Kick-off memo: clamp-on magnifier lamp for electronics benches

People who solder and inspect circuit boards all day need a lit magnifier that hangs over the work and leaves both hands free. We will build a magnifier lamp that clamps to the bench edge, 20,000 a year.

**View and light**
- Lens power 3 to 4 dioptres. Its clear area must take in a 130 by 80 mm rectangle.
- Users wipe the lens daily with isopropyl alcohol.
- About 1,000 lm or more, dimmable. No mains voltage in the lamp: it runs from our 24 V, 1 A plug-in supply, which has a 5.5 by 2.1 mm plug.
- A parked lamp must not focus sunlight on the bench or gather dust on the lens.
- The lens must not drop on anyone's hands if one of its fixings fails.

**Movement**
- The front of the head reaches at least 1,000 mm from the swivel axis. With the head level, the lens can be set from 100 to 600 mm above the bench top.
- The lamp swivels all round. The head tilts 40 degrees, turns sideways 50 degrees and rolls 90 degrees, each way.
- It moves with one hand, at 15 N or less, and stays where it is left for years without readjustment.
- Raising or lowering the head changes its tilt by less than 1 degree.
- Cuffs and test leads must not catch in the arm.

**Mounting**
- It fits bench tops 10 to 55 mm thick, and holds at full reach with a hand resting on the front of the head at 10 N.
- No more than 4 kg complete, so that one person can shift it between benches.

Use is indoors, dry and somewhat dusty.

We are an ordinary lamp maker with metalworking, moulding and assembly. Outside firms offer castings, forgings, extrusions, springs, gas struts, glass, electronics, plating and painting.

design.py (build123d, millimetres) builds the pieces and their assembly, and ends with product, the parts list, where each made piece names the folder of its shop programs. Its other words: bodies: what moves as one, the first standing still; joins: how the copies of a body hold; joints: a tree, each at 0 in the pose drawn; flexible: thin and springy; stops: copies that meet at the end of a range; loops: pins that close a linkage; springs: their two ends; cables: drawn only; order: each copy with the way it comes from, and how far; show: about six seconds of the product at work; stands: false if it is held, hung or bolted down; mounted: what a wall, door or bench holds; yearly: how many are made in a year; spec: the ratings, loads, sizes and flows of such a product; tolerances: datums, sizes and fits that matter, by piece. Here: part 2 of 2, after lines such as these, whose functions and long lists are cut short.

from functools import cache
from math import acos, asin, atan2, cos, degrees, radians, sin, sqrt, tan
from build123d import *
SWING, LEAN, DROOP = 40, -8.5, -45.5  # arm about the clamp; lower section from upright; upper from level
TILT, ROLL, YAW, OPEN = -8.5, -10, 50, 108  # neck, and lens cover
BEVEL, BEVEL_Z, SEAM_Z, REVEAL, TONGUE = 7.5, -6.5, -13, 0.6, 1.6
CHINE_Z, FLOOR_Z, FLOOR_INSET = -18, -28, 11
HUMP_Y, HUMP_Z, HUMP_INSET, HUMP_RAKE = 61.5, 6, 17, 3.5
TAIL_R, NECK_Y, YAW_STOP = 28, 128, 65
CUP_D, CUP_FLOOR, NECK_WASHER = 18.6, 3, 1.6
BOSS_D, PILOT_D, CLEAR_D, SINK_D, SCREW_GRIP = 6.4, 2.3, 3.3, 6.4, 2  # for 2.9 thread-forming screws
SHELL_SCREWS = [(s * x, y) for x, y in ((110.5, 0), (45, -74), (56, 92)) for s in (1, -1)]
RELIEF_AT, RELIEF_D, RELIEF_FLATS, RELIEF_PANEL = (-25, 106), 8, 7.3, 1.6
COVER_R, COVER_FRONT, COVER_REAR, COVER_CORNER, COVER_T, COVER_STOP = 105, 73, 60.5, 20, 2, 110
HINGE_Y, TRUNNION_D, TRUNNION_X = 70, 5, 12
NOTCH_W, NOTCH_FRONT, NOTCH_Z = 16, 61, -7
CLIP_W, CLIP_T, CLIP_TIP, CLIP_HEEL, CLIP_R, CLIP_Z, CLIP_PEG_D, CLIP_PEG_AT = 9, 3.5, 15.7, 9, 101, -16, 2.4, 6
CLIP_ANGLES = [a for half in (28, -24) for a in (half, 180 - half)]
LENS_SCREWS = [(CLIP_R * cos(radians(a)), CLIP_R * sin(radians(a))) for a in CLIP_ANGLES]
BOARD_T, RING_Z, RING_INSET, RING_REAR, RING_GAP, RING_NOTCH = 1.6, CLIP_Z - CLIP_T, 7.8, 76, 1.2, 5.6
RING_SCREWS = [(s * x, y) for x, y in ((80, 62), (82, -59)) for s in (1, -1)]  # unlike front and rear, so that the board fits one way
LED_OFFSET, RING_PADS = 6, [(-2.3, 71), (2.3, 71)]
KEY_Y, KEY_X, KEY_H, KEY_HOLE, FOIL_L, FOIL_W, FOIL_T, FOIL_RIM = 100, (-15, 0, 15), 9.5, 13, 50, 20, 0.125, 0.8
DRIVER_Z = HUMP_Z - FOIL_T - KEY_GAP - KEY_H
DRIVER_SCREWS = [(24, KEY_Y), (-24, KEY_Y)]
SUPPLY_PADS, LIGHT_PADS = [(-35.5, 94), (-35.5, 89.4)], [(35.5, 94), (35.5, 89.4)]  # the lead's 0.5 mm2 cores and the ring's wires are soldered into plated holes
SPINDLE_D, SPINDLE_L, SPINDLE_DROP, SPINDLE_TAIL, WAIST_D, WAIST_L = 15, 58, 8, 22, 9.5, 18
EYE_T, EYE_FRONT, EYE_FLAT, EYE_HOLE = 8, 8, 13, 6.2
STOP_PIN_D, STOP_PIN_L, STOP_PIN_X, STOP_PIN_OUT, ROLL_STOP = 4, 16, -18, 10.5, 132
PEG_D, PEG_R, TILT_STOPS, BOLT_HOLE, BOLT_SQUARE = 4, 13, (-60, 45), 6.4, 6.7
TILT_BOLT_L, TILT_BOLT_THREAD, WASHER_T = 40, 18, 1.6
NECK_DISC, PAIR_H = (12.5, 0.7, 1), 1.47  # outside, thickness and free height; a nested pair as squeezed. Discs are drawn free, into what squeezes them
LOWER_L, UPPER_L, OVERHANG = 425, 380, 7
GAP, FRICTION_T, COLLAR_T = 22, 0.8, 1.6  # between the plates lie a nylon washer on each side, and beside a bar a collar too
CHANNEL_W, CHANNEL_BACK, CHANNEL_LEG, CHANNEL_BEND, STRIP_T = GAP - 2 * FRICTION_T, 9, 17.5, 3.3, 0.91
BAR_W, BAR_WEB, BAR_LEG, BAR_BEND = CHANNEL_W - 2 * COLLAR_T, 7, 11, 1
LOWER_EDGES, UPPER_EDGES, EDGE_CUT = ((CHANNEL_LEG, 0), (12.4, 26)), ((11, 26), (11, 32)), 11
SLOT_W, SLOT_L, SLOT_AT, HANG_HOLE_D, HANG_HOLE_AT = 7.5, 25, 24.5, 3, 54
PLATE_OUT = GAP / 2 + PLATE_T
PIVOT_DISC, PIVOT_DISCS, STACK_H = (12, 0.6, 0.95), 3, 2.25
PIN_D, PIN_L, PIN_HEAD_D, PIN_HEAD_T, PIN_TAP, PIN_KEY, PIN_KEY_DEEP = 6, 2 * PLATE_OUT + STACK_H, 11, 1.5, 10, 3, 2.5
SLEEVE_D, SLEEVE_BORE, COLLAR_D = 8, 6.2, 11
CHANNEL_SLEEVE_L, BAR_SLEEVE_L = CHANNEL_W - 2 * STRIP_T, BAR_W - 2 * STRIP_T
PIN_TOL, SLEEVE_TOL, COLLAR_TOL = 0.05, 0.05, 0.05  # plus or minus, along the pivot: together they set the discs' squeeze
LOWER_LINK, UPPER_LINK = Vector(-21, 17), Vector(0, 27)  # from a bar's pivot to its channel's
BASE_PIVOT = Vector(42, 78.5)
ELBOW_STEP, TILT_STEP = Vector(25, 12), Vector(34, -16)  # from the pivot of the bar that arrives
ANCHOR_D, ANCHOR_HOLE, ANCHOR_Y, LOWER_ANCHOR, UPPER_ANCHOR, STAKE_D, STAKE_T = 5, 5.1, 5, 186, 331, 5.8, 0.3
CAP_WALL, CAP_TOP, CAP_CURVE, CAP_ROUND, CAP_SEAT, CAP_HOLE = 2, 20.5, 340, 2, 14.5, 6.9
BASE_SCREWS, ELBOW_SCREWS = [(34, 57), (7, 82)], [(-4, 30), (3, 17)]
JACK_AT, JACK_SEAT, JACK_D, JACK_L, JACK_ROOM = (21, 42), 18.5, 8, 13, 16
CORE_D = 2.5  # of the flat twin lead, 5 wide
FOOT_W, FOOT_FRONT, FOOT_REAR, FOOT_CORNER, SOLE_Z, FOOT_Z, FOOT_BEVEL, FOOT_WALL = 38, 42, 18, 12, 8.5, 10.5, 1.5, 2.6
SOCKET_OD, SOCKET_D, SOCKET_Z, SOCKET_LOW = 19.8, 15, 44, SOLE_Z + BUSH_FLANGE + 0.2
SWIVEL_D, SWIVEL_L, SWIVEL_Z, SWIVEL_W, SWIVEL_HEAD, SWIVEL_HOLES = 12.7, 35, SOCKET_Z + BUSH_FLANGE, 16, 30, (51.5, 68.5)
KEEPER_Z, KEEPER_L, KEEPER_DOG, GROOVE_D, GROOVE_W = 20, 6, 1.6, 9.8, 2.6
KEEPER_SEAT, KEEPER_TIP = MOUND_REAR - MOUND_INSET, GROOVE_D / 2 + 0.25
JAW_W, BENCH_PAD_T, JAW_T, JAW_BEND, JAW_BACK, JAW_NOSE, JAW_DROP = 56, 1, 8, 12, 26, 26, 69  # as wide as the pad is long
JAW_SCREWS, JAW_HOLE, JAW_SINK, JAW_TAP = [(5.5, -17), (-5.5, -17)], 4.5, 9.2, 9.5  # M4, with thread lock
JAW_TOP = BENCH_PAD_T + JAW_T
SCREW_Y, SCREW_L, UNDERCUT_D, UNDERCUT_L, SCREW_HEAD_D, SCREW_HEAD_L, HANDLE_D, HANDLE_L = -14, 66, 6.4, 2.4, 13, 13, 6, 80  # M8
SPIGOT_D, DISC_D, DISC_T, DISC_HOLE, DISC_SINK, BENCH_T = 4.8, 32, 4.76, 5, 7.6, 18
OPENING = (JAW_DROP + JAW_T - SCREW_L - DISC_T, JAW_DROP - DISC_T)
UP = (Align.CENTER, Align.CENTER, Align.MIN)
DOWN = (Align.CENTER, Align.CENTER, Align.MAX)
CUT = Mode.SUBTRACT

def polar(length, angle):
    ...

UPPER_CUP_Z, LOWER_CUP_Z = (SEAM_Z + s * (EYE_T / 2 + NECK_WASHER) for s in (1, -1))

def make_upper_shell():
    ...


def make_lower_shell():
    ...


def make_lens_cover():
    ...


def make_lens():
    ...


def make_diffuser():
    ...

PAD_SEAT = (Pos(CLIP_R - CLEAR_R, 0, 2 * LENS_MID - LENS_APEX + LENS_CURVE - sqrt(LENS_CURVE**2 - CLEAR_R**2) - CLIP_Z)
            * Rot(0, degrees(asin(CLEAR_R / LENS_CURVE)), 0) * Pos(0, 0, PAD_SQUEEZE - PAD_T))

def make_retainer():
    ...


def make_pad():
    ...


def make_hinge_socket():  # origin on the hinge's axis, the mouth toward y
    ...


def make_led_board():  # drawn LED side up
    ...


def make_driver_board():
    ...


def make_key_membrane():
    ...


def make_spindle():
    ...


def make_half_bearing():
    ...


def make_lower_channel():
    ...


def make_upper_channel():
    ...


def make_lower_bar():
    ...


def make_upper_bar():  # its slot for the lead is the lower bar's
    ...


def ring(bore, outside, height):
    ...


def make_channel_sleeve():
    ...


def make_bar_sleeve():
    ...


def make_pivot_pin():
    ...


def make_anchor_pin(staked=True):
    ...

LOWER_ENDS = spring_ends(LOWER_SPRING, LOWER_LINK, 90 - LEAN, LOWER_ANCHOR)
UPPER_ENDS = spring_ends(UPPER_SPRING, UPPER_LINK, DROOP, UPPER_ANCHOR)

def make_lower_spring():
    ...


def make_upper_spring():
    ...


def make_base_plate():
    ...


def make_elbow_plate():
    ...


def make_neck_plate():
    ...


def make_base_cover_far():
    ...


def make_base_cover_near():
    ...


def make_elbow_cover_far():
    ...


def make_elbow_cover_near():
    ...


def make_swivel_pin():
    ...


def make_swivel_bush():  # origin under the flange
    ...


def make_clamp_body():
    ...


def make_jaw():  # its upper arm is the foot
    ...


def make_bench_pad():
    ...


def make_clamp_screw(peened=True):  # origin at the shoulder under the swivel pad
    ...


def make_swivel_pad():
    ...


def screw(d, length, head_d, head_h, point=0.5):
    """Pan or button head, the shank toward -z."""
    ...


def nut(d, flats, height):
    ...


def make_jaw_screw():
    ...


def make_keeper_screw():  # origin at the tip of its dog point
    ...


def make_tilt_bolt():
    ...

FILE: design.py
def disc_spring(outside, thickness, height):
    """For M6, about its middle, the bore uppermost."""
    top = height / 2
    with BuildPart() as part:
        with BuildSketch(Plane.XZ) as section:
            Polygon((outside / 2, -top), (outside / 2, thickness - top), (3.1, top), (3.1, top - thickness), align=None)
            fillet(section.vertices(), 0.12 * thickness)
        revolve()
    return part.part

def disc_stack(layers, height, nested=(0,)):
    """Places of disc springs in series on z = 0."""
    return [Pos(0, 0, (n + 0.5) * height / layers + z) * Rot(180 * (layers - 1 - n), 0, 0) for n in range(layers) for z in nested]


def make_wing_nut():
    with BuildPart() as part:
        Cone(6, 4.8, 7.8, align=UP)
        with BuildSketch(Plane.XZ):
            Polygon((5, 2.8), (15, 13), (13, 15.6), (10, 15.6), (4, 7.5), align=None)
            mirror(about=Plane.YZ)
        extrude(amount=1.2, both=True)
        Hole(3)
    return part.part


def make_inlet():
    with BuildPart() as part:
        Cylinder(5, 2, align=UP)
        Cylinder(JACK_D / 2, 8, align=DOWN)
        Cylinder(3.25, JACK_L, align=DOWN)
        with Locations((0, 0, 2)):
            Hole(2.8, 9)
            Cylinder(1, 9, align=DOWN)
    return part.part


def make_strain_relief():
    with BuildPart() as part:
        Cylinder(RELIEF_D / 2 - 0.1, RELIEF_PANEL + 0.1, align=DOWN)
        with Locations((0, 0, -RELIEF_PANEL - 0.1)):
            Cone(3.1, RELIEF_D / 2 + 0.5, 5.5, align=DOWN)
        Box(2 * RELIEF_D, RELIEF_FLATS - 0.2, 20, mode=Mode.INTERSECT)
        with BuildSketch():
            Circle(5.5)
            Rectangle(11, 9.7, mode=Mode.INTERSECT)
        extrude(amount=4.8)
        with BuildSketch():
            SlotOverall(2 * CORE_D, 2.6)
        extrude(amount=10, both=True, mode=CUT)
    return part.part


def make_grommet():  # origin in the outer face of the bar
    with BuildPart() as part:
        for lap, z in ((3, 0), (0, -1), (3, -2)):
            with BuildSketch(Plane.XY.offset(z)):
                SlotOverall(SLOT_L + lap, SLOT_W + lap)
                SlotOverall(SLOT_L - 2, SLOT_W - 2, mode=CUT)
            extrude(amount=1)
    return part.part


def spring_pin(d, length):
    with BuildPart() as part:
        Cylinder(d / 2, length, align=DOWN)
        chamfer(part.edges().filter_by(GeomType.CIRCLE), 0.15 * d + 0.15, 0.1 * d)
        Cylinder(0.3 * d, length, align=DOWN, mode=CUT)
        with Locations((0, -d / 2)):
            Box(0.12 * d, d, length, align=DOWN, mode=CUT)
    return part.part


def grooved_pin(d, length):  # the three ridges that bite into its hole are left off
    with BuildPart() as part:
        Cylinder(d / 2, length, align=UP)
        chamfer(part.edges().filter_by(GeomType.CIRCLE), d / 10)
    return part.part


# Places
FLIP = Rot(180, 0, 0)
BENCH = Pos(0, 0, BENCH_T + DISC_T + SCREW_L + SCREW_HEAD_L)
CLAMP = BENCH * Pos(0, 0, JAW_TOP - SOLE_Z)
BASE = CLAMP * Rot(0, 0, 180 + SWING) * Rot(90, 0, 0)
ELBOW = BASE * Pos(BASE_PIVOT + polar(LOWER_L, 90 - LEAN))
NECK = ELBOW * Pos(ELBOW_STEP + polar(UPPER_L, DROOP))
LOWER_BAR, LOWER_CHANNEL = (BASE * Pos(BASE_PIVOT + link) * Rot(0, 0, 90 - LEAN) for link in (Vector(), LOWER_LINK))
UPPER_BAR, UPPER_CHANNEL = (ELBOW * Pos(ELBOW_STEP + link) * Rot(0, 0, DROOP) for link in (Vector(), UPPER_LINK))
BOLT = NECK * Pos(TILT_STEP)
HALVES = BOLT * Rot(0, 0, TILT)
SPINDLE = HALVES * Pos(0, -SPINDLE_DROP) * Rot(ROLL, 0, 0)
EYE = SPINDLE * Plane((SPINDLE_L, 0, 0), x_dir=(0, 0, -1), z_dir=(0, 1, 0)).location
HEAD = EYE * Rot(0, 0, YAW) * Pos(0, -NECK_Y, -SEAM_Z)
HINGE = HEAD * Pos(0, HINGE_Y)
COVER = HINGE * Rot(-OPEN, 0, 0) * Pos(0, -HINGE_Y)
SCREW = BENCH * Pos(0, SCREW_Y, -BENCH_T - DISC_T)
JACK = BASE * Pos(*JACK_AT, JACK_SEAT)
CHANNEL_PIVOTS = [BASE * Pos(BASE_PIVOT + LOWER_LINK), ELBOW * Pos(LOWER_LINK), ELBOW * Pos(ELBOW_STEP + UPPER_LINK), NECK * Pos(UPPER_LINK)]
BAR_PIVOTS = [BASE * Pos(BASE_PIVOT), ELBOW, ELBOW * Pos(ELBOW_STEP), NECK]
PIVOTS = CHANNEL_PIVOTS + BAR_PIVOTS
CLIPS = [HEAD * Pos(*xy, CLIP_Z) * Rot(0, 0, a + 180) for xy, a in zip(LENS_SCREWS, CLIP_ANGLES)]
HEAD_SCREWS = [(*xy, z) for spots, z in ((RING_SCREWS, RING_Z - BOARD_T), (DRIVER_SCREWS, DRIVER_Z - BOARD_T), (SHELL_SCREWS, SEAM_Z - SCREW_GRIP)) for xy in spots]
TILT_SEAT, YAW_SEAT = BOLT * FLIP * Pos(0, 0, PLATE_OUT + WASHER_T), HEAD * Pos(0, NECK_Y, LOWER_CUP_Z - CUP_FLOOR - WASHER_T) * FLIP  # of the disc springs
LOWER_COIL, UPPER_COIL = (first * Plane(a, x_dir=(b - a).cross(Vector(0, 0, 1)), z_dir=b - a).location for first, (a, b) in ((BAR_PIVOTS[0], LOWER_ENDS), (BAR_PIVOTS[2], UPPER_ENDS)))

if __name__ == "__main__":
    pin, collar, retainer, pad, half = make_pivot_pin(), ring(6.4, COLLAR_D, COLLAR_T), make_retainer(), make_pad(), make_half_bearing()
    channel_sleeve, bar_sleeve = make_channel_sleeve(), make_bar_sleeve()
    base_plate, elbow_plate, neck_plate = make_base_plate(), make_elbow_plate(), make_neck_plate()
    pivot_screw, swivel_screw, jaw_screw = screw(4, 8, 7.6, 2.2), screw(6, 10, 10.5, 3.3), make_jaw_screw()
    head_screw, lens_screw, cover_screw = (screw(2.9, length, 5.5, 2.4, 1) for length in (9.5, 13, 25))
    friction_washer, neck_washer, washer = ring(6.4, 12, FRICTION_T), ring(6.4, 18, NECK_WASHER), ring(6.4, 18, WASHER_T)
    pivot_disc, neck_disc, pair = disc_spring(*PIVOT_DISC), disc_spring(*NECK_DISC), (-NECK_DISC[1] / 2, NECK_DISC[1] / 2)
    bush, hinge_socket = make_swivel_bush(), make_hinge_socket()
    anchor_pin, grommet, sides = make_anchor_pin(), make_grommet(), (-PLATE_OUT, GAP / 2)
    assembly = Compound(children=[
        CLAMP * make_clamp_body(),  # Clamp body-1
        BENCH * make_jaw(),  # Jaw-1

        *[BENCH * Pos(x, y, BENCH_PAD_T + 0.12) * FLIP * jaw_screw for x, y in JAW_SCREWS],  # Jaw screw
        BENCH * make_bench_pad(),  # Bench pad-1
        SCREW * make_clamp_screw(),  # Clamp screw-1
        SCREW * make_swivel_pad(),  # Swivel pad-1
        SCREW * Pos(-HANDLE_L / 2, 0, -SCREW_L - SCREW_HEAD_L / 2) * Rot(0, 90, 0) * grooved_pin(HANDLE_D, HANDLE_L),  # Clamp handle-1
        *[CLAMP * at * bush for at in (Pos(0, 0, SOCKET_Z), Pos(0, 0, SOCKET_LOW) * FLIP)],  # Swivel bush
        CLAMP * Pos(0, 0, SWIVEL_Z) * Rot(0, 0, SWING) * make_swivel_pin(),  # Swivel pin-1
        CLAMP * Pos(0, KEEPER_TIP, KEEPER_Z) * Rot(-90, 0, 0) * make_keeper_screw(),  # Keeper screw with thread lock-1
        *[BASE * Pos(0, y) * Rot(turn, 0, 0) * Pos(0, 0, PLATE_OUT) * swivel_screw for turn in (180, 0) for y in SWIVEL_HOLES],  # Swivel screw with thread lock
        *[BASE * Pos(0, 0, z) * base_plate for z in sides],  # Base plate
        *[ELBOW * Pos(0, 0, z) * elbow_plate for z in sides],  # Elbow plate
        *[NECK * Pos(0, 0, z) * neck_plate for z in sides],  # Neck plate
        LOWER_CHANNEL * make_lower_channel(),  # Lower channel-1
        LOWER_BAR * make_lower_bar(),  # Lower bar-1
        UPPER_CHANNEL * make_upper_channel(),  # Upper channel-1
        UPPER_BAR * make_upper_bar(),  # Upper bar-1

        LOWER_COIL * make_lower_spring(),  # Lower spring-1
        UPPER_COIL * make_upper_spring(),  # Upper spring-1
        *[at * Pos(x, ANCHOR_Y) * anchor_pin for at, x in ((LOWER_BAR, LOWER_ANCHOR), (UPPER_BAR, UPPER_ANCHOR))],  # Anchor pin
        *[at * Pos(x - SLOT_AT, -BAR_WEB) * Rot(90, 0, 0) * grommet for at, x in ((LOWER_BAR, LOWER_L), (UPPER_BAR, UPPER_L))],  # Grommet
        *[at * Pos(0, 0, PLATE_OUT - PIN_L) * pin for at in PIVOTS],  # Pivot pin
        *[at * FLIP * Pos(0, 0, PLATE_OUT) * layer * pivot_disc for layer in disc_stack(PIVOT_DISCS, STACK_H) for at in PIVOTS],  # Pivot disc spring
        *[at * Pos(0, 0, PLATE_OUT) * pivot_screw for at in PIVOTS],  # Pivot screw with thread lock
        *[at * Pos(0, 0, STRIP_T - CHANNEL_W / 2) * channel_sleeve for at in CHANNEL_PIVOTS],  # Channel sleeve
        *[at * Pos(0, 0, STRIP_T - BAR_W / 2) * bar_sleeve for at in BAR_PIVOTS],  # Bar sleeve
        *[at * Pos(0, 0, z) * friction_washer for at in PIVOTS for z in (-GAP / 2, CHANNEL_W / 2)],  # Friction washer
        *[at * Pos(0, 0, z) * collar for at in BAR_PIVOTS for z in (-CHANNEL_W / 2, BAR_W / 2)],  # Collar
        BASE * make_base_cover_near(),  # Base cover near-1
        BASE * make_base_cover_far(),  # Base cover far-1
        ELBOW * make_elbow_cover_near(),  # Elbow cover near-1
        ELBOW * make_elbow_cover_far(),  # Elbow cover far-1
        *[at * Pos(x, y, CAP_SEAT) * cover_screw for at, spots in ((BASE, BASE_SCREWS), (ELBOW, ELBOW_SCREWS)) for x, y in spots],  # Cover screw
        JACK * make_inlet(),  # Supply inlet-1
        JACK * Pos(0, 0, -CAP_WALL - 4) * nut(JACK_D, 13, 4),  # Inlet nut-1
        *[HALVES * Rot(0, turn, 0) * half for turn in (180, 0)],  # Half bearing
        BOLT * Pos(0, 0, PLATE_OUT) * make_tilt_bolt(),  # Tilt bolt-1
        BOLT * FLIP * Pos(0, 0, PLATE_OUT) * washer,  # Washer-1
        *[at * layer * neck_disc for at, n in ((TILT_SEAT, 2), (YAW_SEAT, 1)) for layer in disc_stack(n, n * PAIR_H, pair)],  # Neck disc spring
        TILT_SEAT * Pos(0, 0, 2 * PAIR_H) * Rot(0, 0, 90) * make_wing_nut(),  # Wing nut-1
        SPINDLE * make_spindle(),  # Spindle-1
        SPINDLE * Pos(STOP_PIN_X, -STOP_PIN_OUT) * Rot(90, 0, 0) * spring_pin(STOP_PIN_D, STOP_PIN_L),  # Stop pin-1
        *[EYE * Pos(0, 0, z) * neck_washer for z in (EYE_T / 2, -EYE_T / 2 - NECK_WASHER)],  # Neck washer
        *[HEAD * Pos(0, NECK_Y, z) * washer for z in (UPPER_CUP_Z + CUP_FLOOR, LOWER_CUP_Z - CUP_FLOOR - WASHER_T)],  # Washer
        YAW_SEAT * Pos(0, 0, PAIR_H) * screw(6, 30, 10.5, 3.3),  # Neck screw-1
        HEAD * Pos(0, NECK_Y, UPPER_CUP_Z + CUP_FLOOR + WASHER_T) * nut(6, 10, 7),  # Neck locknut-1
        HEAD * make_upper_shell(),  # Upper shell-1
        HEAD * make_lower_shell(),  # Lower shell-1
        HEAD * make_lens(),  # Lens-1
        HEAD * make_diffuser(),  # Diffuser-1
        *[at * retainer for at in CLIPS],  # Retainer
        *[at * PAD_SEAT * pad for at in CLIPS],  # Pad
        *[HINGE * Rot(0, 0, turn) * Plane.YZ.offset(NOTCH_W / 2 + 0.1).location * hinge_socket for turn in (0, 180)],  # Hinge socket
        HEAD * Pos(0, 0, RING_Z) * Rot(0, 180, 0) * make_led_board(),  # LED board-1
        HEAD * Pos(0, 0, DRIVER_Z - BOARD_T) * make_driver_board(),  # Driver board-1
        HEAD * Pos(0, KEY_Y, HUMP_Z - FOIL_T) * make_key_membrane(),  # Key membrane-1
        HEAD * Pos(*RELIEF_AT, FLOOR_Z) * FLIP * make_strain_relief(),  # Strain relief-1
        *[HEAD * Pos(*xy, CLIP_Z - CLIP_T) * FLIP * lens_screw for xy in LENS_SCREWS],  # Lens screw
        *[HEAD * Pos(*xyz) * FLIP * head_screw for xyz in HEAD_SCREWS],  # Head screw
        COVER * make_lens_cover(),  # Lens cover-1
    ])


def at(place, x=0, y=0, z=0):
    return [round(v, 3) for v in (place * Pos(x, y, z)).position]


def way(place, x=0, y=0, z=0):
    return [round(v, 5) for v in (place * Pos(x, y, z)).position - place.position]


def copies(name, *numbers):
    return [f"{name}-{n}" for n in numbers]


def one(*names):
    return [f"{name}-1" for name in names]


def made(material, finish, *names, **more):
    return {name: {"folder": name.lower().replace(" ", "_"), "material": material, "finish": finish, **more} for name in names}


def thread(male, d, pitch, start, end):
    return {"male": male, "d": d, "pitch": pitch, "from": start, "to": end}


def hinge(name, on, moves, place, axis, **more):
    return {"name": name, "type": "hinge", "on": on, "moves": moves, "at": at(place), "axis": way(place, *axis), **more}


def put(names, place, x=0, y=0, z=0, travel=40):
    return {"put": names, "from": way(place, x, y, z), "travel": travel}


def section(name, frame, sleeves, number, *more):
    """One arm section, built aside: the lead and the slack spring are laid into the bar, and the channel closes over them."""
    return {"group": f"{name} section", "steps": [
        {"put": one(f"{name} bar")}, put(copies("Grommet", number), frame, y=-1), put(copies("Bar sleeve", *sleeves), frame, y=1), put(one(f"{name} spring"), frame, y=1),
        *more, put(copies("Channel sleeve", sleeves[0]), frame, z=1),
        put(one(f"{name} channel"), frame, y=1), put(copies("Channel sleeve", sleeves[1]), frame, x=1)]}


def lead(side):
    """One core of the twin lead: from the inlet, a tight turn round a boss as its relief, along the webs of both bars, to the driver board.
    Its slack is a bow in the base (16 mm), a loose turn in the elbow (19 mm) and the loop under the neck."""
    z, (x, y) = CORE_D / 2 * side, SUPPLY_PADS[side > 0]

    def turn(body, place, centre, radius, angles, top):
        return [(body, place, Vector(centre) + polar(radius, a - 90) + Vector(0, 0, z + top - 2 * CORE_D * (a - angles[0]) / 360), polar(1, a)) for a in angles]

    def along(body, place, length):
        web, slot = STRIP_T + CORE_D / 2 - BAR_WEB, length - SLOT_AT
        return [(body, place, (0, 6, z), (1, 0, 0)), (body, place, (35, web, z), (1, 0, 0)), (body, place, (slot - 30, web, z), (1, 0, 0)),
                (body, place, (slot - 13, web + 1.2, z), (1, 0, 0)), (body, place, (slot, -BAR_WEB, z), (1, -1, 0))]

    stations = [("base", BASE, (JACK_AT[0] + z, JACK_AT[1], JACK_SEAT - JACK_L), (0, 0, -1)), ("base", BASE, (28, 43, z + 1), (1, 0.4, 0)),
                *turn("base", BASE, BASE_SCREWS[0], (BOSS_D + CORE_D) / 2, range(90, 541, 90), 1),
                ("base", BASE, (20, 67, z - 3), (0, 1, 0)), ("base", BASE, (28, 72, z - 1), (1, 0, 0)),
                *along("lower bar", LOWER_BAR, LOWER_L), ("lower bar", LOWER_BAR, (LOWER_L - 11, -15, z), (1, 0, 0)),
                ("elbow", ELBOW, ELBOW_STEP / 2 + Vector(0, 0, z + 2), (-0.3, 1, 0)), *turn("elbow", ELBOW, (2, 19), 7.5, range(90, 361, 90), 1.5),
                ("elbow", ELBOW, (17, 19, z - 2.5), (1, 0.5, 0)), *along("upper bar", UPPER_BAR, UPPER_L),
                ("neck", NECK, (25, -68, z), (1, -0.5, 0)),
                *[("head", HEAD, (RELIEF_AT[0] + z, RELIEF_AT[1], FLOOR_Z + up), (0, 0, 1)) for up in (-8, 8)],
                ("head", HEAD, ((RELIEF_AT[0] + x) / 2 + z, (RELIEF_AT[1] + y) / 2, SEAM_Z), (-0.6, -0.8, 0.2)), ("head", HEAD, (x, y, DRIVER_Z - BOARD_T), (0, 0, 1))]
    return {"d": CORE_D, "finish": "#c4c8cc plastic", "through": [[body, at(place, *p), way(place, *d)] for body, place, p, d in stations]}


def light_wire(start, end, finish):
    return {"d": 1.6, "finish": finish, "through": [["head", at(HEAD, *start, DRIVER_Z - BOARD_T), way(HEAD, z=-1)],
                                                    ["head", at(HEAD, (start[0] + end[0]) / 2, 88, -12), way(HEAD, -0.5, -1)], ["head", at(HEAD, *end, RING_Z), way(HEAD, z=-1)]]}


# A section stops where its channel's edge meets the collars of its bar
LINK_ANGLE = degrees(atan2(-LOWER_LINK.X, LOWER_LINK.Y))
FORWARD, BACK = (degrees(asin((edge + COLLAR_D / 2) / LOWER_LINK.length)) for edge, run in LOWER_EDGES)
LOWER_RANGE = [round(angle - LINK_ANGLE - LEAN, 1) for angle in (BACK, 180 - FORWARD)]
UPPER_RANGE = [round(s * degrees(acos((UPPER_EDGES[0][0] + COLLAR_D / 2) / UPPER_LINK.length)) - DROOP, 1) for s in (-1, 1)]
TILT_RANGE, ROLL_RANGE, YAW_RANGE = [a - TILT for a in TILT_STOPS], [-ROLL_STOP - ROLL, ROLL_STOP - ROLL], [-YAW_STOP - YAW, YAW_STOP - YAW]
CLAMP_RANGE = [round((BENCH_T - opening) * 360 / 1.25) for opening in OPENING[::-1]]
SHELL, PAINT, ZINC = "#1c1a19 plastic", "#1c1a19 paint", "zinc steel"
NYLON = {"material": "pa66", "finish": "white nylon"}
PADS = copies("Pad", 1, 2, 3, 4)

product = {
    "name": "LED bench magnifier lamp",
    "yearly": 20000,
    "pieces": {
        **made("aluminium A380", PAINT, "Clamp body", threads=[*[thread(False, 4, 0.7, [x, y, SOLE_Z], [x, y, SOLE_Z + JAW_TAP]) for x, y in JAW_SCREWS],
                                                               thread(False, 3, 0.5, [0, KEEPER_SEAT, KEEPER_Z], [0, SOCKET_D / 2, KEEPER_Z])]),
        **made("structural steel S355", PAINT, "Jaw", threads=[thread(False, 8, 1.25, [0, SCREW_Y, -JAW_DROP], [0, SCREW_Y, -JAW_DROP - JAW_T])]),
        **made("cold-heading steel C10C", ZINC, "Clamp screw", set=True, threads=[thread(True, 8, 1.25, [0, 0, 0], [0, 0, UNDERCUT_L - SCREW_L])]),
        **made("cold-heading steel C10C", ZINC, "Pivot pin", threads=[thread(False, 4, 0.7, [0, 0, PIN_L], [0, 0, PIN_L - PIN_TAP])]),
        **made("steel C45", ZINC, "Swivel pin", threads=[thread(False, 6, 1, [0, GAP / 2, z - SWIVEL_Z], [0, -GAP / 2, z - SWIVEL_Z]) for z in SWIVEL_HOLES]),
        **made("acetal (POM)", "black plastic", "Swivel bush"),
        **made("cold-heading steel C10C", ZINC, "Anchor pin", set=True),
        **made("structural steel S355", ZINC, "Swivel pad", "Base plate", "Elbow plate"),
        **made("structural steel S355", "#1c1a19 zinc steel", "Neck plate"),
        **made("steel DC01", PAINT, "Lower channel", "Upper channel", "Lower bar", "Upper bar"),
        **made("mild steel S235", ZINC, "Channel sleeve", "Bar sleeve"),
        **made("spring steel", "blackened steel", "Lower spring", "Upper spring"),
        **made("free-cutting steel 11SMnPb30", ZINC, "Spindle"),
        **made("PA6-GF30", SHELL, "Half bearing", "Retainer"),
        **made("PC-ABS", SHELL, "Upper shell", "Lower shell", "Lens cover"),
        **made("ABS", SHELL, "Base cover near", "Base cover far", "Elbow cover near", "Elbow cover far"),
        **made("PC", "frosted clear", "Diffuser"),
        **made("rubber EPDM", "black rubber", "Pad", "Hinge socket", "Bench pad"),
        **made("FR4", "white", "LED board"),
        **made("FR4", "green", "Driver board"),
        **made("PET", "dark grey plastic", "Key membrane", flexible=True),
        "Lens": {"bought": "biconvex lens 178 x 106, 3.5 dioptres, crown glass", "material": "glass", "finish": "clear", "grams": 810},
        "Jaw screw": {"bought": "ISO10642 M4x16"},
        "Keeper screw with thread lock": {"bought": "hexagon socket set screw with dog point, ISO 4028 M3 x 6", "material": "steel", "finish": "blackened steel", "grams": 0.2,
                                          "threads": [thread(True, 3, 0.5, [0, 0, KEEPER_DOG], [0, 0, KEEPER_L])]},
        "Clamp handle": {"bought": "centre-grooved pin 6 x 80, ISO 8742, zinc plated", "material": "steel", "finish": ZINC, "grams": 17.7},
        "Stop pin": {"bought": "slotted spring pin ISO 8752 4 x 16, heavy duty, 11.24 kN", "material": "spring steel", "finish": "blackened steel", "grams": 0.93},
        "Grommet": {"bought": "oblong rubber grommet for a 25 x 7.5 slot, 1 mm panel", "material": "rubber", "finish": "black rubber", "grams": 0.45},
        "Collar": {"bought": f"small washer M6, 6.4 x 11 x 1.6, ISO 7092, 200 HV, zinc plated, thickness held to +-{COLLAR_TOL}", "material": "steel", "finish": ZINC, "grams": 0.8},
        **{name: {"bought": f"disc spring {size}", "material": "spring steel 51CrV4", "finish": "phosphated, dark grey", "grams": grams, "flexible": True}
           for name, size, grams in (("Pivot disc spring", "12 x 6.2 x 0.6, free height 0.95, 550 N", 0.39), ("Neck disc spring", "DIN 2093 A, 12.5 x 6.2 x 0.7, 660 N", 0.51))},
        "Pivot screw with thread lock": {"bought": "ISO7380 M4x8"},
        "Swivel screw with thread lock": {"bought": "ISO7380 M6x10"},
        "Friction washer": {"bought": "plastic washer M6, 6.4 x 12 x 0.8, thin, nylon", **NYLON, "grams": 0.08},
        "Neck washer": {"bought": "plastic washer M6, 6.4 x 18 x 1.6, wide, nylon", **NYLON, "grams": 0.4},
        "Cover screw": {"bought": "TAPPING 2.9x25"},
        "Lens screw": {"bought": "TAPPING 2.9x13"},
        "Head screw": {"bought": "TAPPING 2.9x9.5"},
        "Supply inlet": {"bought": "JACK 5.5x2.1"},
        "Inlet nut": {"bought": "ISO4035 M8x1"},
        "Tilt bolt": {"bought": "carriage bolt M6 x 40, DIN 603, class 4.6, zinc plated", "material": ZINC, "finish": ZINC, "grams": 10.4,
                      "threads": [thread(True, 6, 1, [0, 0, -TILT_BOLT_L], [0, 0, TILT_BOLT_THREAD - TILT_BOLT_L])]},
        "Washer": {"bought": "large or penny washer ISO7093 M6, 18 x 1.6, zinc steel", "material": "mild steel", "finish": ZINC, "grams": 2.79},
        "Wing nut": {"bought": "DIN315 M6"},

        "Neck screw": {"bought": "ISO7380 M6x30"},
        "Neck locknut": {"bought": "ISO7040 M6"},
        "Strain relief": {"bought": "strain relief bushing, hole 8 x 7.3, flat cord 5 x 2.6", "material": "pa6", "finish": "black plastic", "grams": 0.56},
    },
    "bodies": {  # washers, collars and sleeves sit loose on their pins, and each coil spring spans two bodies
        "clamp": one("Clamp body", "Jaw", "Bench pad", "Keeper screw with thread lock") + copies("Jaw screw", 1, 2) + copies("Swivel bush", 1, 2),
        "clamp screw": one("Clamp screw", "Clamp handle"),
        "swivel pad": one("Swivel pad"),
        **{body: copies("Pivot pin", *pivots) + copies("Pivot screw with thread lock", *pivots) + rest
           + copies("Pivot disc spring", *[n + 8 * layer for n in pivots for layer in range(PIVOT_DISCS)]) for body, pivots, rest in (
            ("base", (1, 5), one("Swivel pin", "Base cover near", "Base cover far", "Supply inlet", "Inlet nut") + copies("Base plate", 1, 2)
             + copies("Swivel screw with thread lock", 1, 2, 3, 4) + copies("Cover screw", 1, 2) + copies("Friction washer", 1, 2, 9, 10)),
            ("elbow", (2, 3, 6, 7), one("Elbow cover near", "Elbow cover far") + copies("Elbow plate", 1, 2)
             + copies("Cover screw", 3, 4) + copies("Friction washer", 3, 4, 5, 6, 11, 12, 13, 14)),
            ("neck", (4, 8), one("Tilt bolt", "Washer", "Wing nut") + copies("Neck disc spring", 1, 2, 3, 4) + copies("Neck plate", 1, 2) + copies("Friction washer", 7, 8, 15, 16)))},
        "lower channel": one("Lower channel", "Lower spring") + copies("Channel sleeve", 1, 2),
        "lower bar": one("Lower bar", "Anchor pin", "Grommet") + copies("Bar sleeve", 1, 2) + copies("Collar", 1, 2, 3, 4),
        "upper channel": one("Upper channel", "Upper spring") + copies("Channel sleeve", 3, 4),
        "upper bar": ["Upper bar-1", "Anchor pin-2", "Grommet-2"] + copies("Bar sleeve", 3, 4) + copies("Collar", 5, 6, 7, 8),
        "bearing": copies("Half bearing", 1, 2),
        "spindle": one("Spindle", "Stop pin"),
        "head": one("Upper shell", "Lower shell", "Lens", "Diffuser", "LED board", "Driver board", "Key membrane", "Strain relief", "Neck screw", "Neck locknut")
        + copies("Retainer", 1, 2, 3, 4) + PADS + copies("Hinge socket", 1, 2) + copies("Lens screw", 1, 2, 3, 4) + copies("Head screw", *range(1, 13))
        + copies("Neck washer", 1, 2) + copies("Washer", 2, 3) + copies("Neck disc spring", 5, 6),
        "cover": one("Lens cover"),
    },
    "joins": [
        ["Bench pad-1", "Jaw-1", "glue"], ["Clamp handle-1", "Clamp screw-1", "press"],
        ["Anchor pin-1", "Lower bar-1", "stake"], ["Anchor pin-2", "Upper bar-1", "stake"], ["Grommet-1", "Lower bar-1", "snap"], ["Grommet-2", "Upper bar-1", "snap"],
        ["Stop pin-1", "Spindle-1", "press"], ["Swivel bush-1", "Clamp body-1", "press"], ["Swivel bush-2", "Clamp body-1", "press"],
        ["Key membrane-1", "Upper shell-1", "glue"], ["Strain relief-1", "Lower shell-1", "snap"],
        *[[pad, f"Retainer-{n}", "glue"] for n, pad in enumerate(PADS, 1)],
    ],

    "joints": [
        {"name": "clamp", "type": "screw", "on": "clamp", "moves": "clamp screw", "at": at(SCREW), "axis": [0, 0, 1], "pitch": 1.25,
         "range": CLAMP_RANGE},
        hinge("pad", "clamp screw", "swivel pad", SCREW, (0, 0, 1)),
        hinge("swivel", "clamp", "base", CLAMP * Pos(0, 0, SWIVEL_Z), (0, 0, 1)),
        hinge("lower", "base", "lower channel", CHANNEL_PIVOTS[0], (0, 0, -1), range=LOWER_RANGE, after={"upper": -DROOP}, holds_by=["Friction washer-1", "Lower channel-1"]),
        hinge("lower bar", "base", "lower bar", BAR_PIVOTS[0], (0, 0, -1), holds_by=["Friction washer-9", "Collar-1"]),
        hinge("elbow", "lower channel", "elbow", CHANNEL_PIVOTS[1], (0, 0, 1)),
        hinge("upper", "elbow", "upper channel", CHANNEL_PIVOTS[2], (0, 0, 1), range=UPPER_RANGE, holds_by=["Friction washer-5", "Upper channel-1"]),
        hinge("upper bar", "elbow", "upper bar", BAR_PIVOTS[2], (0, 0, 1), holds_by=["Friction washer-13", "Collar-5"]),
        hinge("neck", "upper channel", "neck", CHANNEL_PIVOTS[3], (0, 0, -1)),
        hinge("tilt", "neck", "bearing", BOLT, (0, 0, 1), range=TILT_RANGE, after={"upper": -DROOP}, holds_by=["Half bearing-1", "Neck plate-1"]),
        hinge("roll", "bearing", "spindle", SPINDLE, (1, 0, 0), range=ROLL_RANGE, after={"yaw": -YAW}, holds_by=["Half bearing-1", "Spindle-1"]),
        hinge("yaw", "spindle", "head", EYE, (0, 0, 1), range=YAW_RANGE, holds_by=["Neck washer-1", "Spindle-1"]),
        hinge("cover", "head", "cover", HINGE, (-1, 0, 0), range=[-OPEN, COVER_STOP - OPEN], holds_by=["Hinge socket-1", "Lens cover-1"]),
    ],
    "loops": [{"between": [bar_body, body], "at": at(place), "axis": way(place, z=1)} for bar_body, body, place in (("lower bar", "elbow", ELBOW), ("upper bar", "neck", NECK))],
    "stops": [{"joint": joint, "at": end, "between": pair} for joint, end, pair in (
        ("clamp", CLAMP_RANGE[0], ["Swivel pad-1", "Jaw-1"]), ("clamp", CLAMP_RANGE[1], ["Clamp screw-1", "Jaw-1"]),
        ("lower", LOWER_RANGE[0], ["Lower channel-1", "Collar-3"]), ("lower", LOWER_RANGE[1], ["Lower channel-1", "Collar-1"]),
        ("upper", UPPER_RANGE[0], ["Upper channel-1", "Collar-5"]), ("upper", UPPER_RANGE[1], ["Upper channel-1", "Collar-7"]),
        *[("tilt", end, ["Half bearing-1", "Neck plate-1"]) for end in TILT_RANGE],
        *[("roll", end, ["Stop pin-1", f"Half bearing-{n}"]) for end, n in zip(ROLL_RANGE, (2, 1))],
        *[("yaw", end, ["Spindle-1", "Upper shell-1"]) for end in YAW_RANGE],
        *[("cover", end, ["Lens cover-1", "Upper shell-1"]) for end in (-OPEN, COVER_STOP - OPEN)])],
    "springs": [
        {"copy": "Lower spring-1", "from": ["lower channel", at(BAR_PIVOTS[0], *LOWER_ENDS[0])], "to": ["lower bar", at(BAR_PIVOTS[0], *LOWER_ENDS[1])]},
        {"copy": "Upper spring-1", "from": ["upper channel", at(BAR_PIVOTS[2], *UPPER_ENDS[0])], "to": ["upper bar", at(BAR_PIVOTS[2], *UPPER_ENDS[1])]},
    ],
    "cables": [lead(-1), lead(1), light_wire(LIGHT_PADS[0], RING_PADS[0], "red plastic"), light_wire(LIGHT_PADS[1], RING_PADS[1], "black plastic")],
    "order": [
        {"put": one("Clamp body")}, put(["Swivel bush-1"], BENCH, z=1), put(["Swivel bush-2"], BENCH, z=-1),
        put(one("Jaw"), BENCH, z=-1), put(copies("Jaw screw", 1, 2), BENCH, z=-1, travel=18), put(one("Bench pad"), BENCH, y=-1, travel=70),
        put(one("Clamp screw"), BENCH, z=-1, travel=70), put(one("Swivel pad"), BENCH, z=1, travel=6), put(one("Clamp handle"), BENCH, x=1, travel=55),
        {"group": "lamp", "steps": [  # the pins stand on their heads in a nest, and the arm is stacked on them
            {"put": copies("Pivot pin", *range(1, 9))}, *[put(copies("Pivot disc spring", *range(n + 1, n + 9)), BASE, z=1) for n in range(0, 8 * PIVOT_DISCS, 8)],
            put(one("Base plate", "Elbow plate", "Neck plate"), BASE, z=1), put(copies("Friction washer", *range(1, 17, 2)), BASE, z=1),
            put(copies("Collar", 1, 3, 5, 7) + one("Swivel pin"), BASE, z=1),
            section("Lower", LOWER_BAR, (1, 2), 1, put(one("Anchor pin"), BASE, z=1)), put(["@Lower section"], BASE, z=1),
            section("Upper", UPPER_BAR, (3, 4), 2), put(["@Upper section"], BASE, z=1),
            put(copies("Collar", 2, 4, 6, 8), BASE, z=1), put(copies("Friction washer", *range(2, 17, 2)), BASE, z=1),
            {"group": "bearing", "steps": [
                {"put": one("Spindle")}, put(one("Stop pin"), SPINDLE, y=-1), put(["Half bearing-1"], BASE, z=-1, travel=15), put(["Half bearing-2"], BASE, z=1, travel=15)]},
            put(["@bearing"], BASE, z=1, travel=30), put(["Base plate-2", "Elbow plate-2", "Neck plate-2"], BASE, z=1, travel=10),
            put(copies("Pivot screw with thread lock", *range(1, 9)) + copies("Swivel screw with thread lock", 3, 4), BASE, z=1, travel=12),
            put(copies("Swivel screw with thread lock", 1, 2), BASE, z=-1, travel=12), put(one("Tilt bolt"), BASE, z=1, travel=45),
            *[put([copy], BASE, z=-1, travel=20) for copy in one("Washer") + copies("Neck disc spring", 1, 2, 3, 4) + one("Wing nut")],
            put(["Anchor pin-2"], BASE, z=1, travel=25),  # the arm is closed; only now is the upper spring drawn out through the open end and pinned
            {"group": "head", "steps": [
                {"put": one("Upper shell")}, put(one("Lens"), HEAD, z=-1),
                *[step for n, pad in enumerate(PADS, 1) for step in (
                    {"group": f"clip {n}", "steps": [{"put": [f"Retainer-{n}"]}, put([pad], HEAD, z=1)]}, put([f"@clip {n}"], HEAD, z=-1))],
                put(copies("Lens screw", 1, 2, 3, 4), HEAD, z=-1), put(one("LED board", "Driver board"), HEAD, z=-1), put(copies("Head screw", *range(1, 7)), HEAD, z=-1),
                *[{"put": [f"Hinge socket-{n}"], "path": [way(HEAD, x=x), way(HEAD, z=20)]} for n, x in ((1, -6), (2, 6))], put(one("Key membrane"), HEAD, z=1, travel=5)]},
            put(one("Neck washer"), HEAD, z=1, travel=10), put(["@head"], HEAD, z=1, travel=30), put(["Neck washer-2"], HEAD, z=-1, travel=10),
            {"group": "floor", "steps": [{"put": one("Lower shell")}, put(one("Diffuser"), HEAD, z=1)]},  # threaded on the lead, which is then soldered in
            put(["@floor"], HEAD, z=-1), put(copies("Head screw", *range(7, 13)), HEAD, z=-1), put(one("Strain relief"), HEAD, z=-1),
            *[put([copy], HEAD, z=-1) for copy in ("Washer-3", "Neck disc spring-5", "Neck disc spring-6", "Neck screw-1")],
            put(["Washer-2"], HEAD, z=1, travel=15), put(one("Neck locknut"), HEAD, z=1, travel=15), put(one("Lens cover"), HEAD, z=1, travel=20),
            {"group": "inlet", "steps": [{"put": one("Base cover far")}, put(one("Supply inlet"), JACK, z=1), put(one("Inlet nut"), JACK, z=-1)]},
            put(one("Base cover near", "Elbow cover near"), BASE, z=-1), put(["@inlet"], BASE, z=1), put(one("Elbow cover far"), BASE, z=1),
            put(copies("Cover screw", 1, 2, 3, 4), BASE, z=1)]},
        put(["@lamp"], BENCH, z=1), put(one("Keeper screw with thread lock"), BENCH, y=1, travel=20),
    ],
    "show": [
        {"move": {"cover": -OPEN}, "seconds": 0.8},
        {"move": {"lower": 35, "upper": 25, "yaw": -YAW, "roll": -ROLL}, "seconds": 1.6},
        {"move": {"cover": 0}, "seconds": 0.8},
        {"light": True, "seconds": 0.8},
        {"move": {"lower": 0, "upper": 0, "yaw": 0, "roll": 0}, "seconds": 1.6},
        {"move": {"swivel": 20}, "seconds": 0.8},
    ],
    "tolerances": {name: {"datums": [[seat, 0, 0]], "features": [{"at": [end, 0, length], "place": band}]} for name, seat, end, length, band in (
        ("Pivot pin", 4, 2.4, PIN_L, PIN_TOL), ("Channel sleeve", 3.5, 3.5, CHANNEL_SLEEVE_L, SLEEVE_TOL), ("Bar sleeve", 3.5, 3.5, BAR_SLEEVE_L, SLEEVE_TOL))},
    "stands": False,
    "mounted": one("Jaw", "Bench pad"),  # the bench is gripped between the bench pad and the swivel pad
    "spec": {"volts": 24, "watts": 11.5, "grams": 3500},  # at the inlet
}
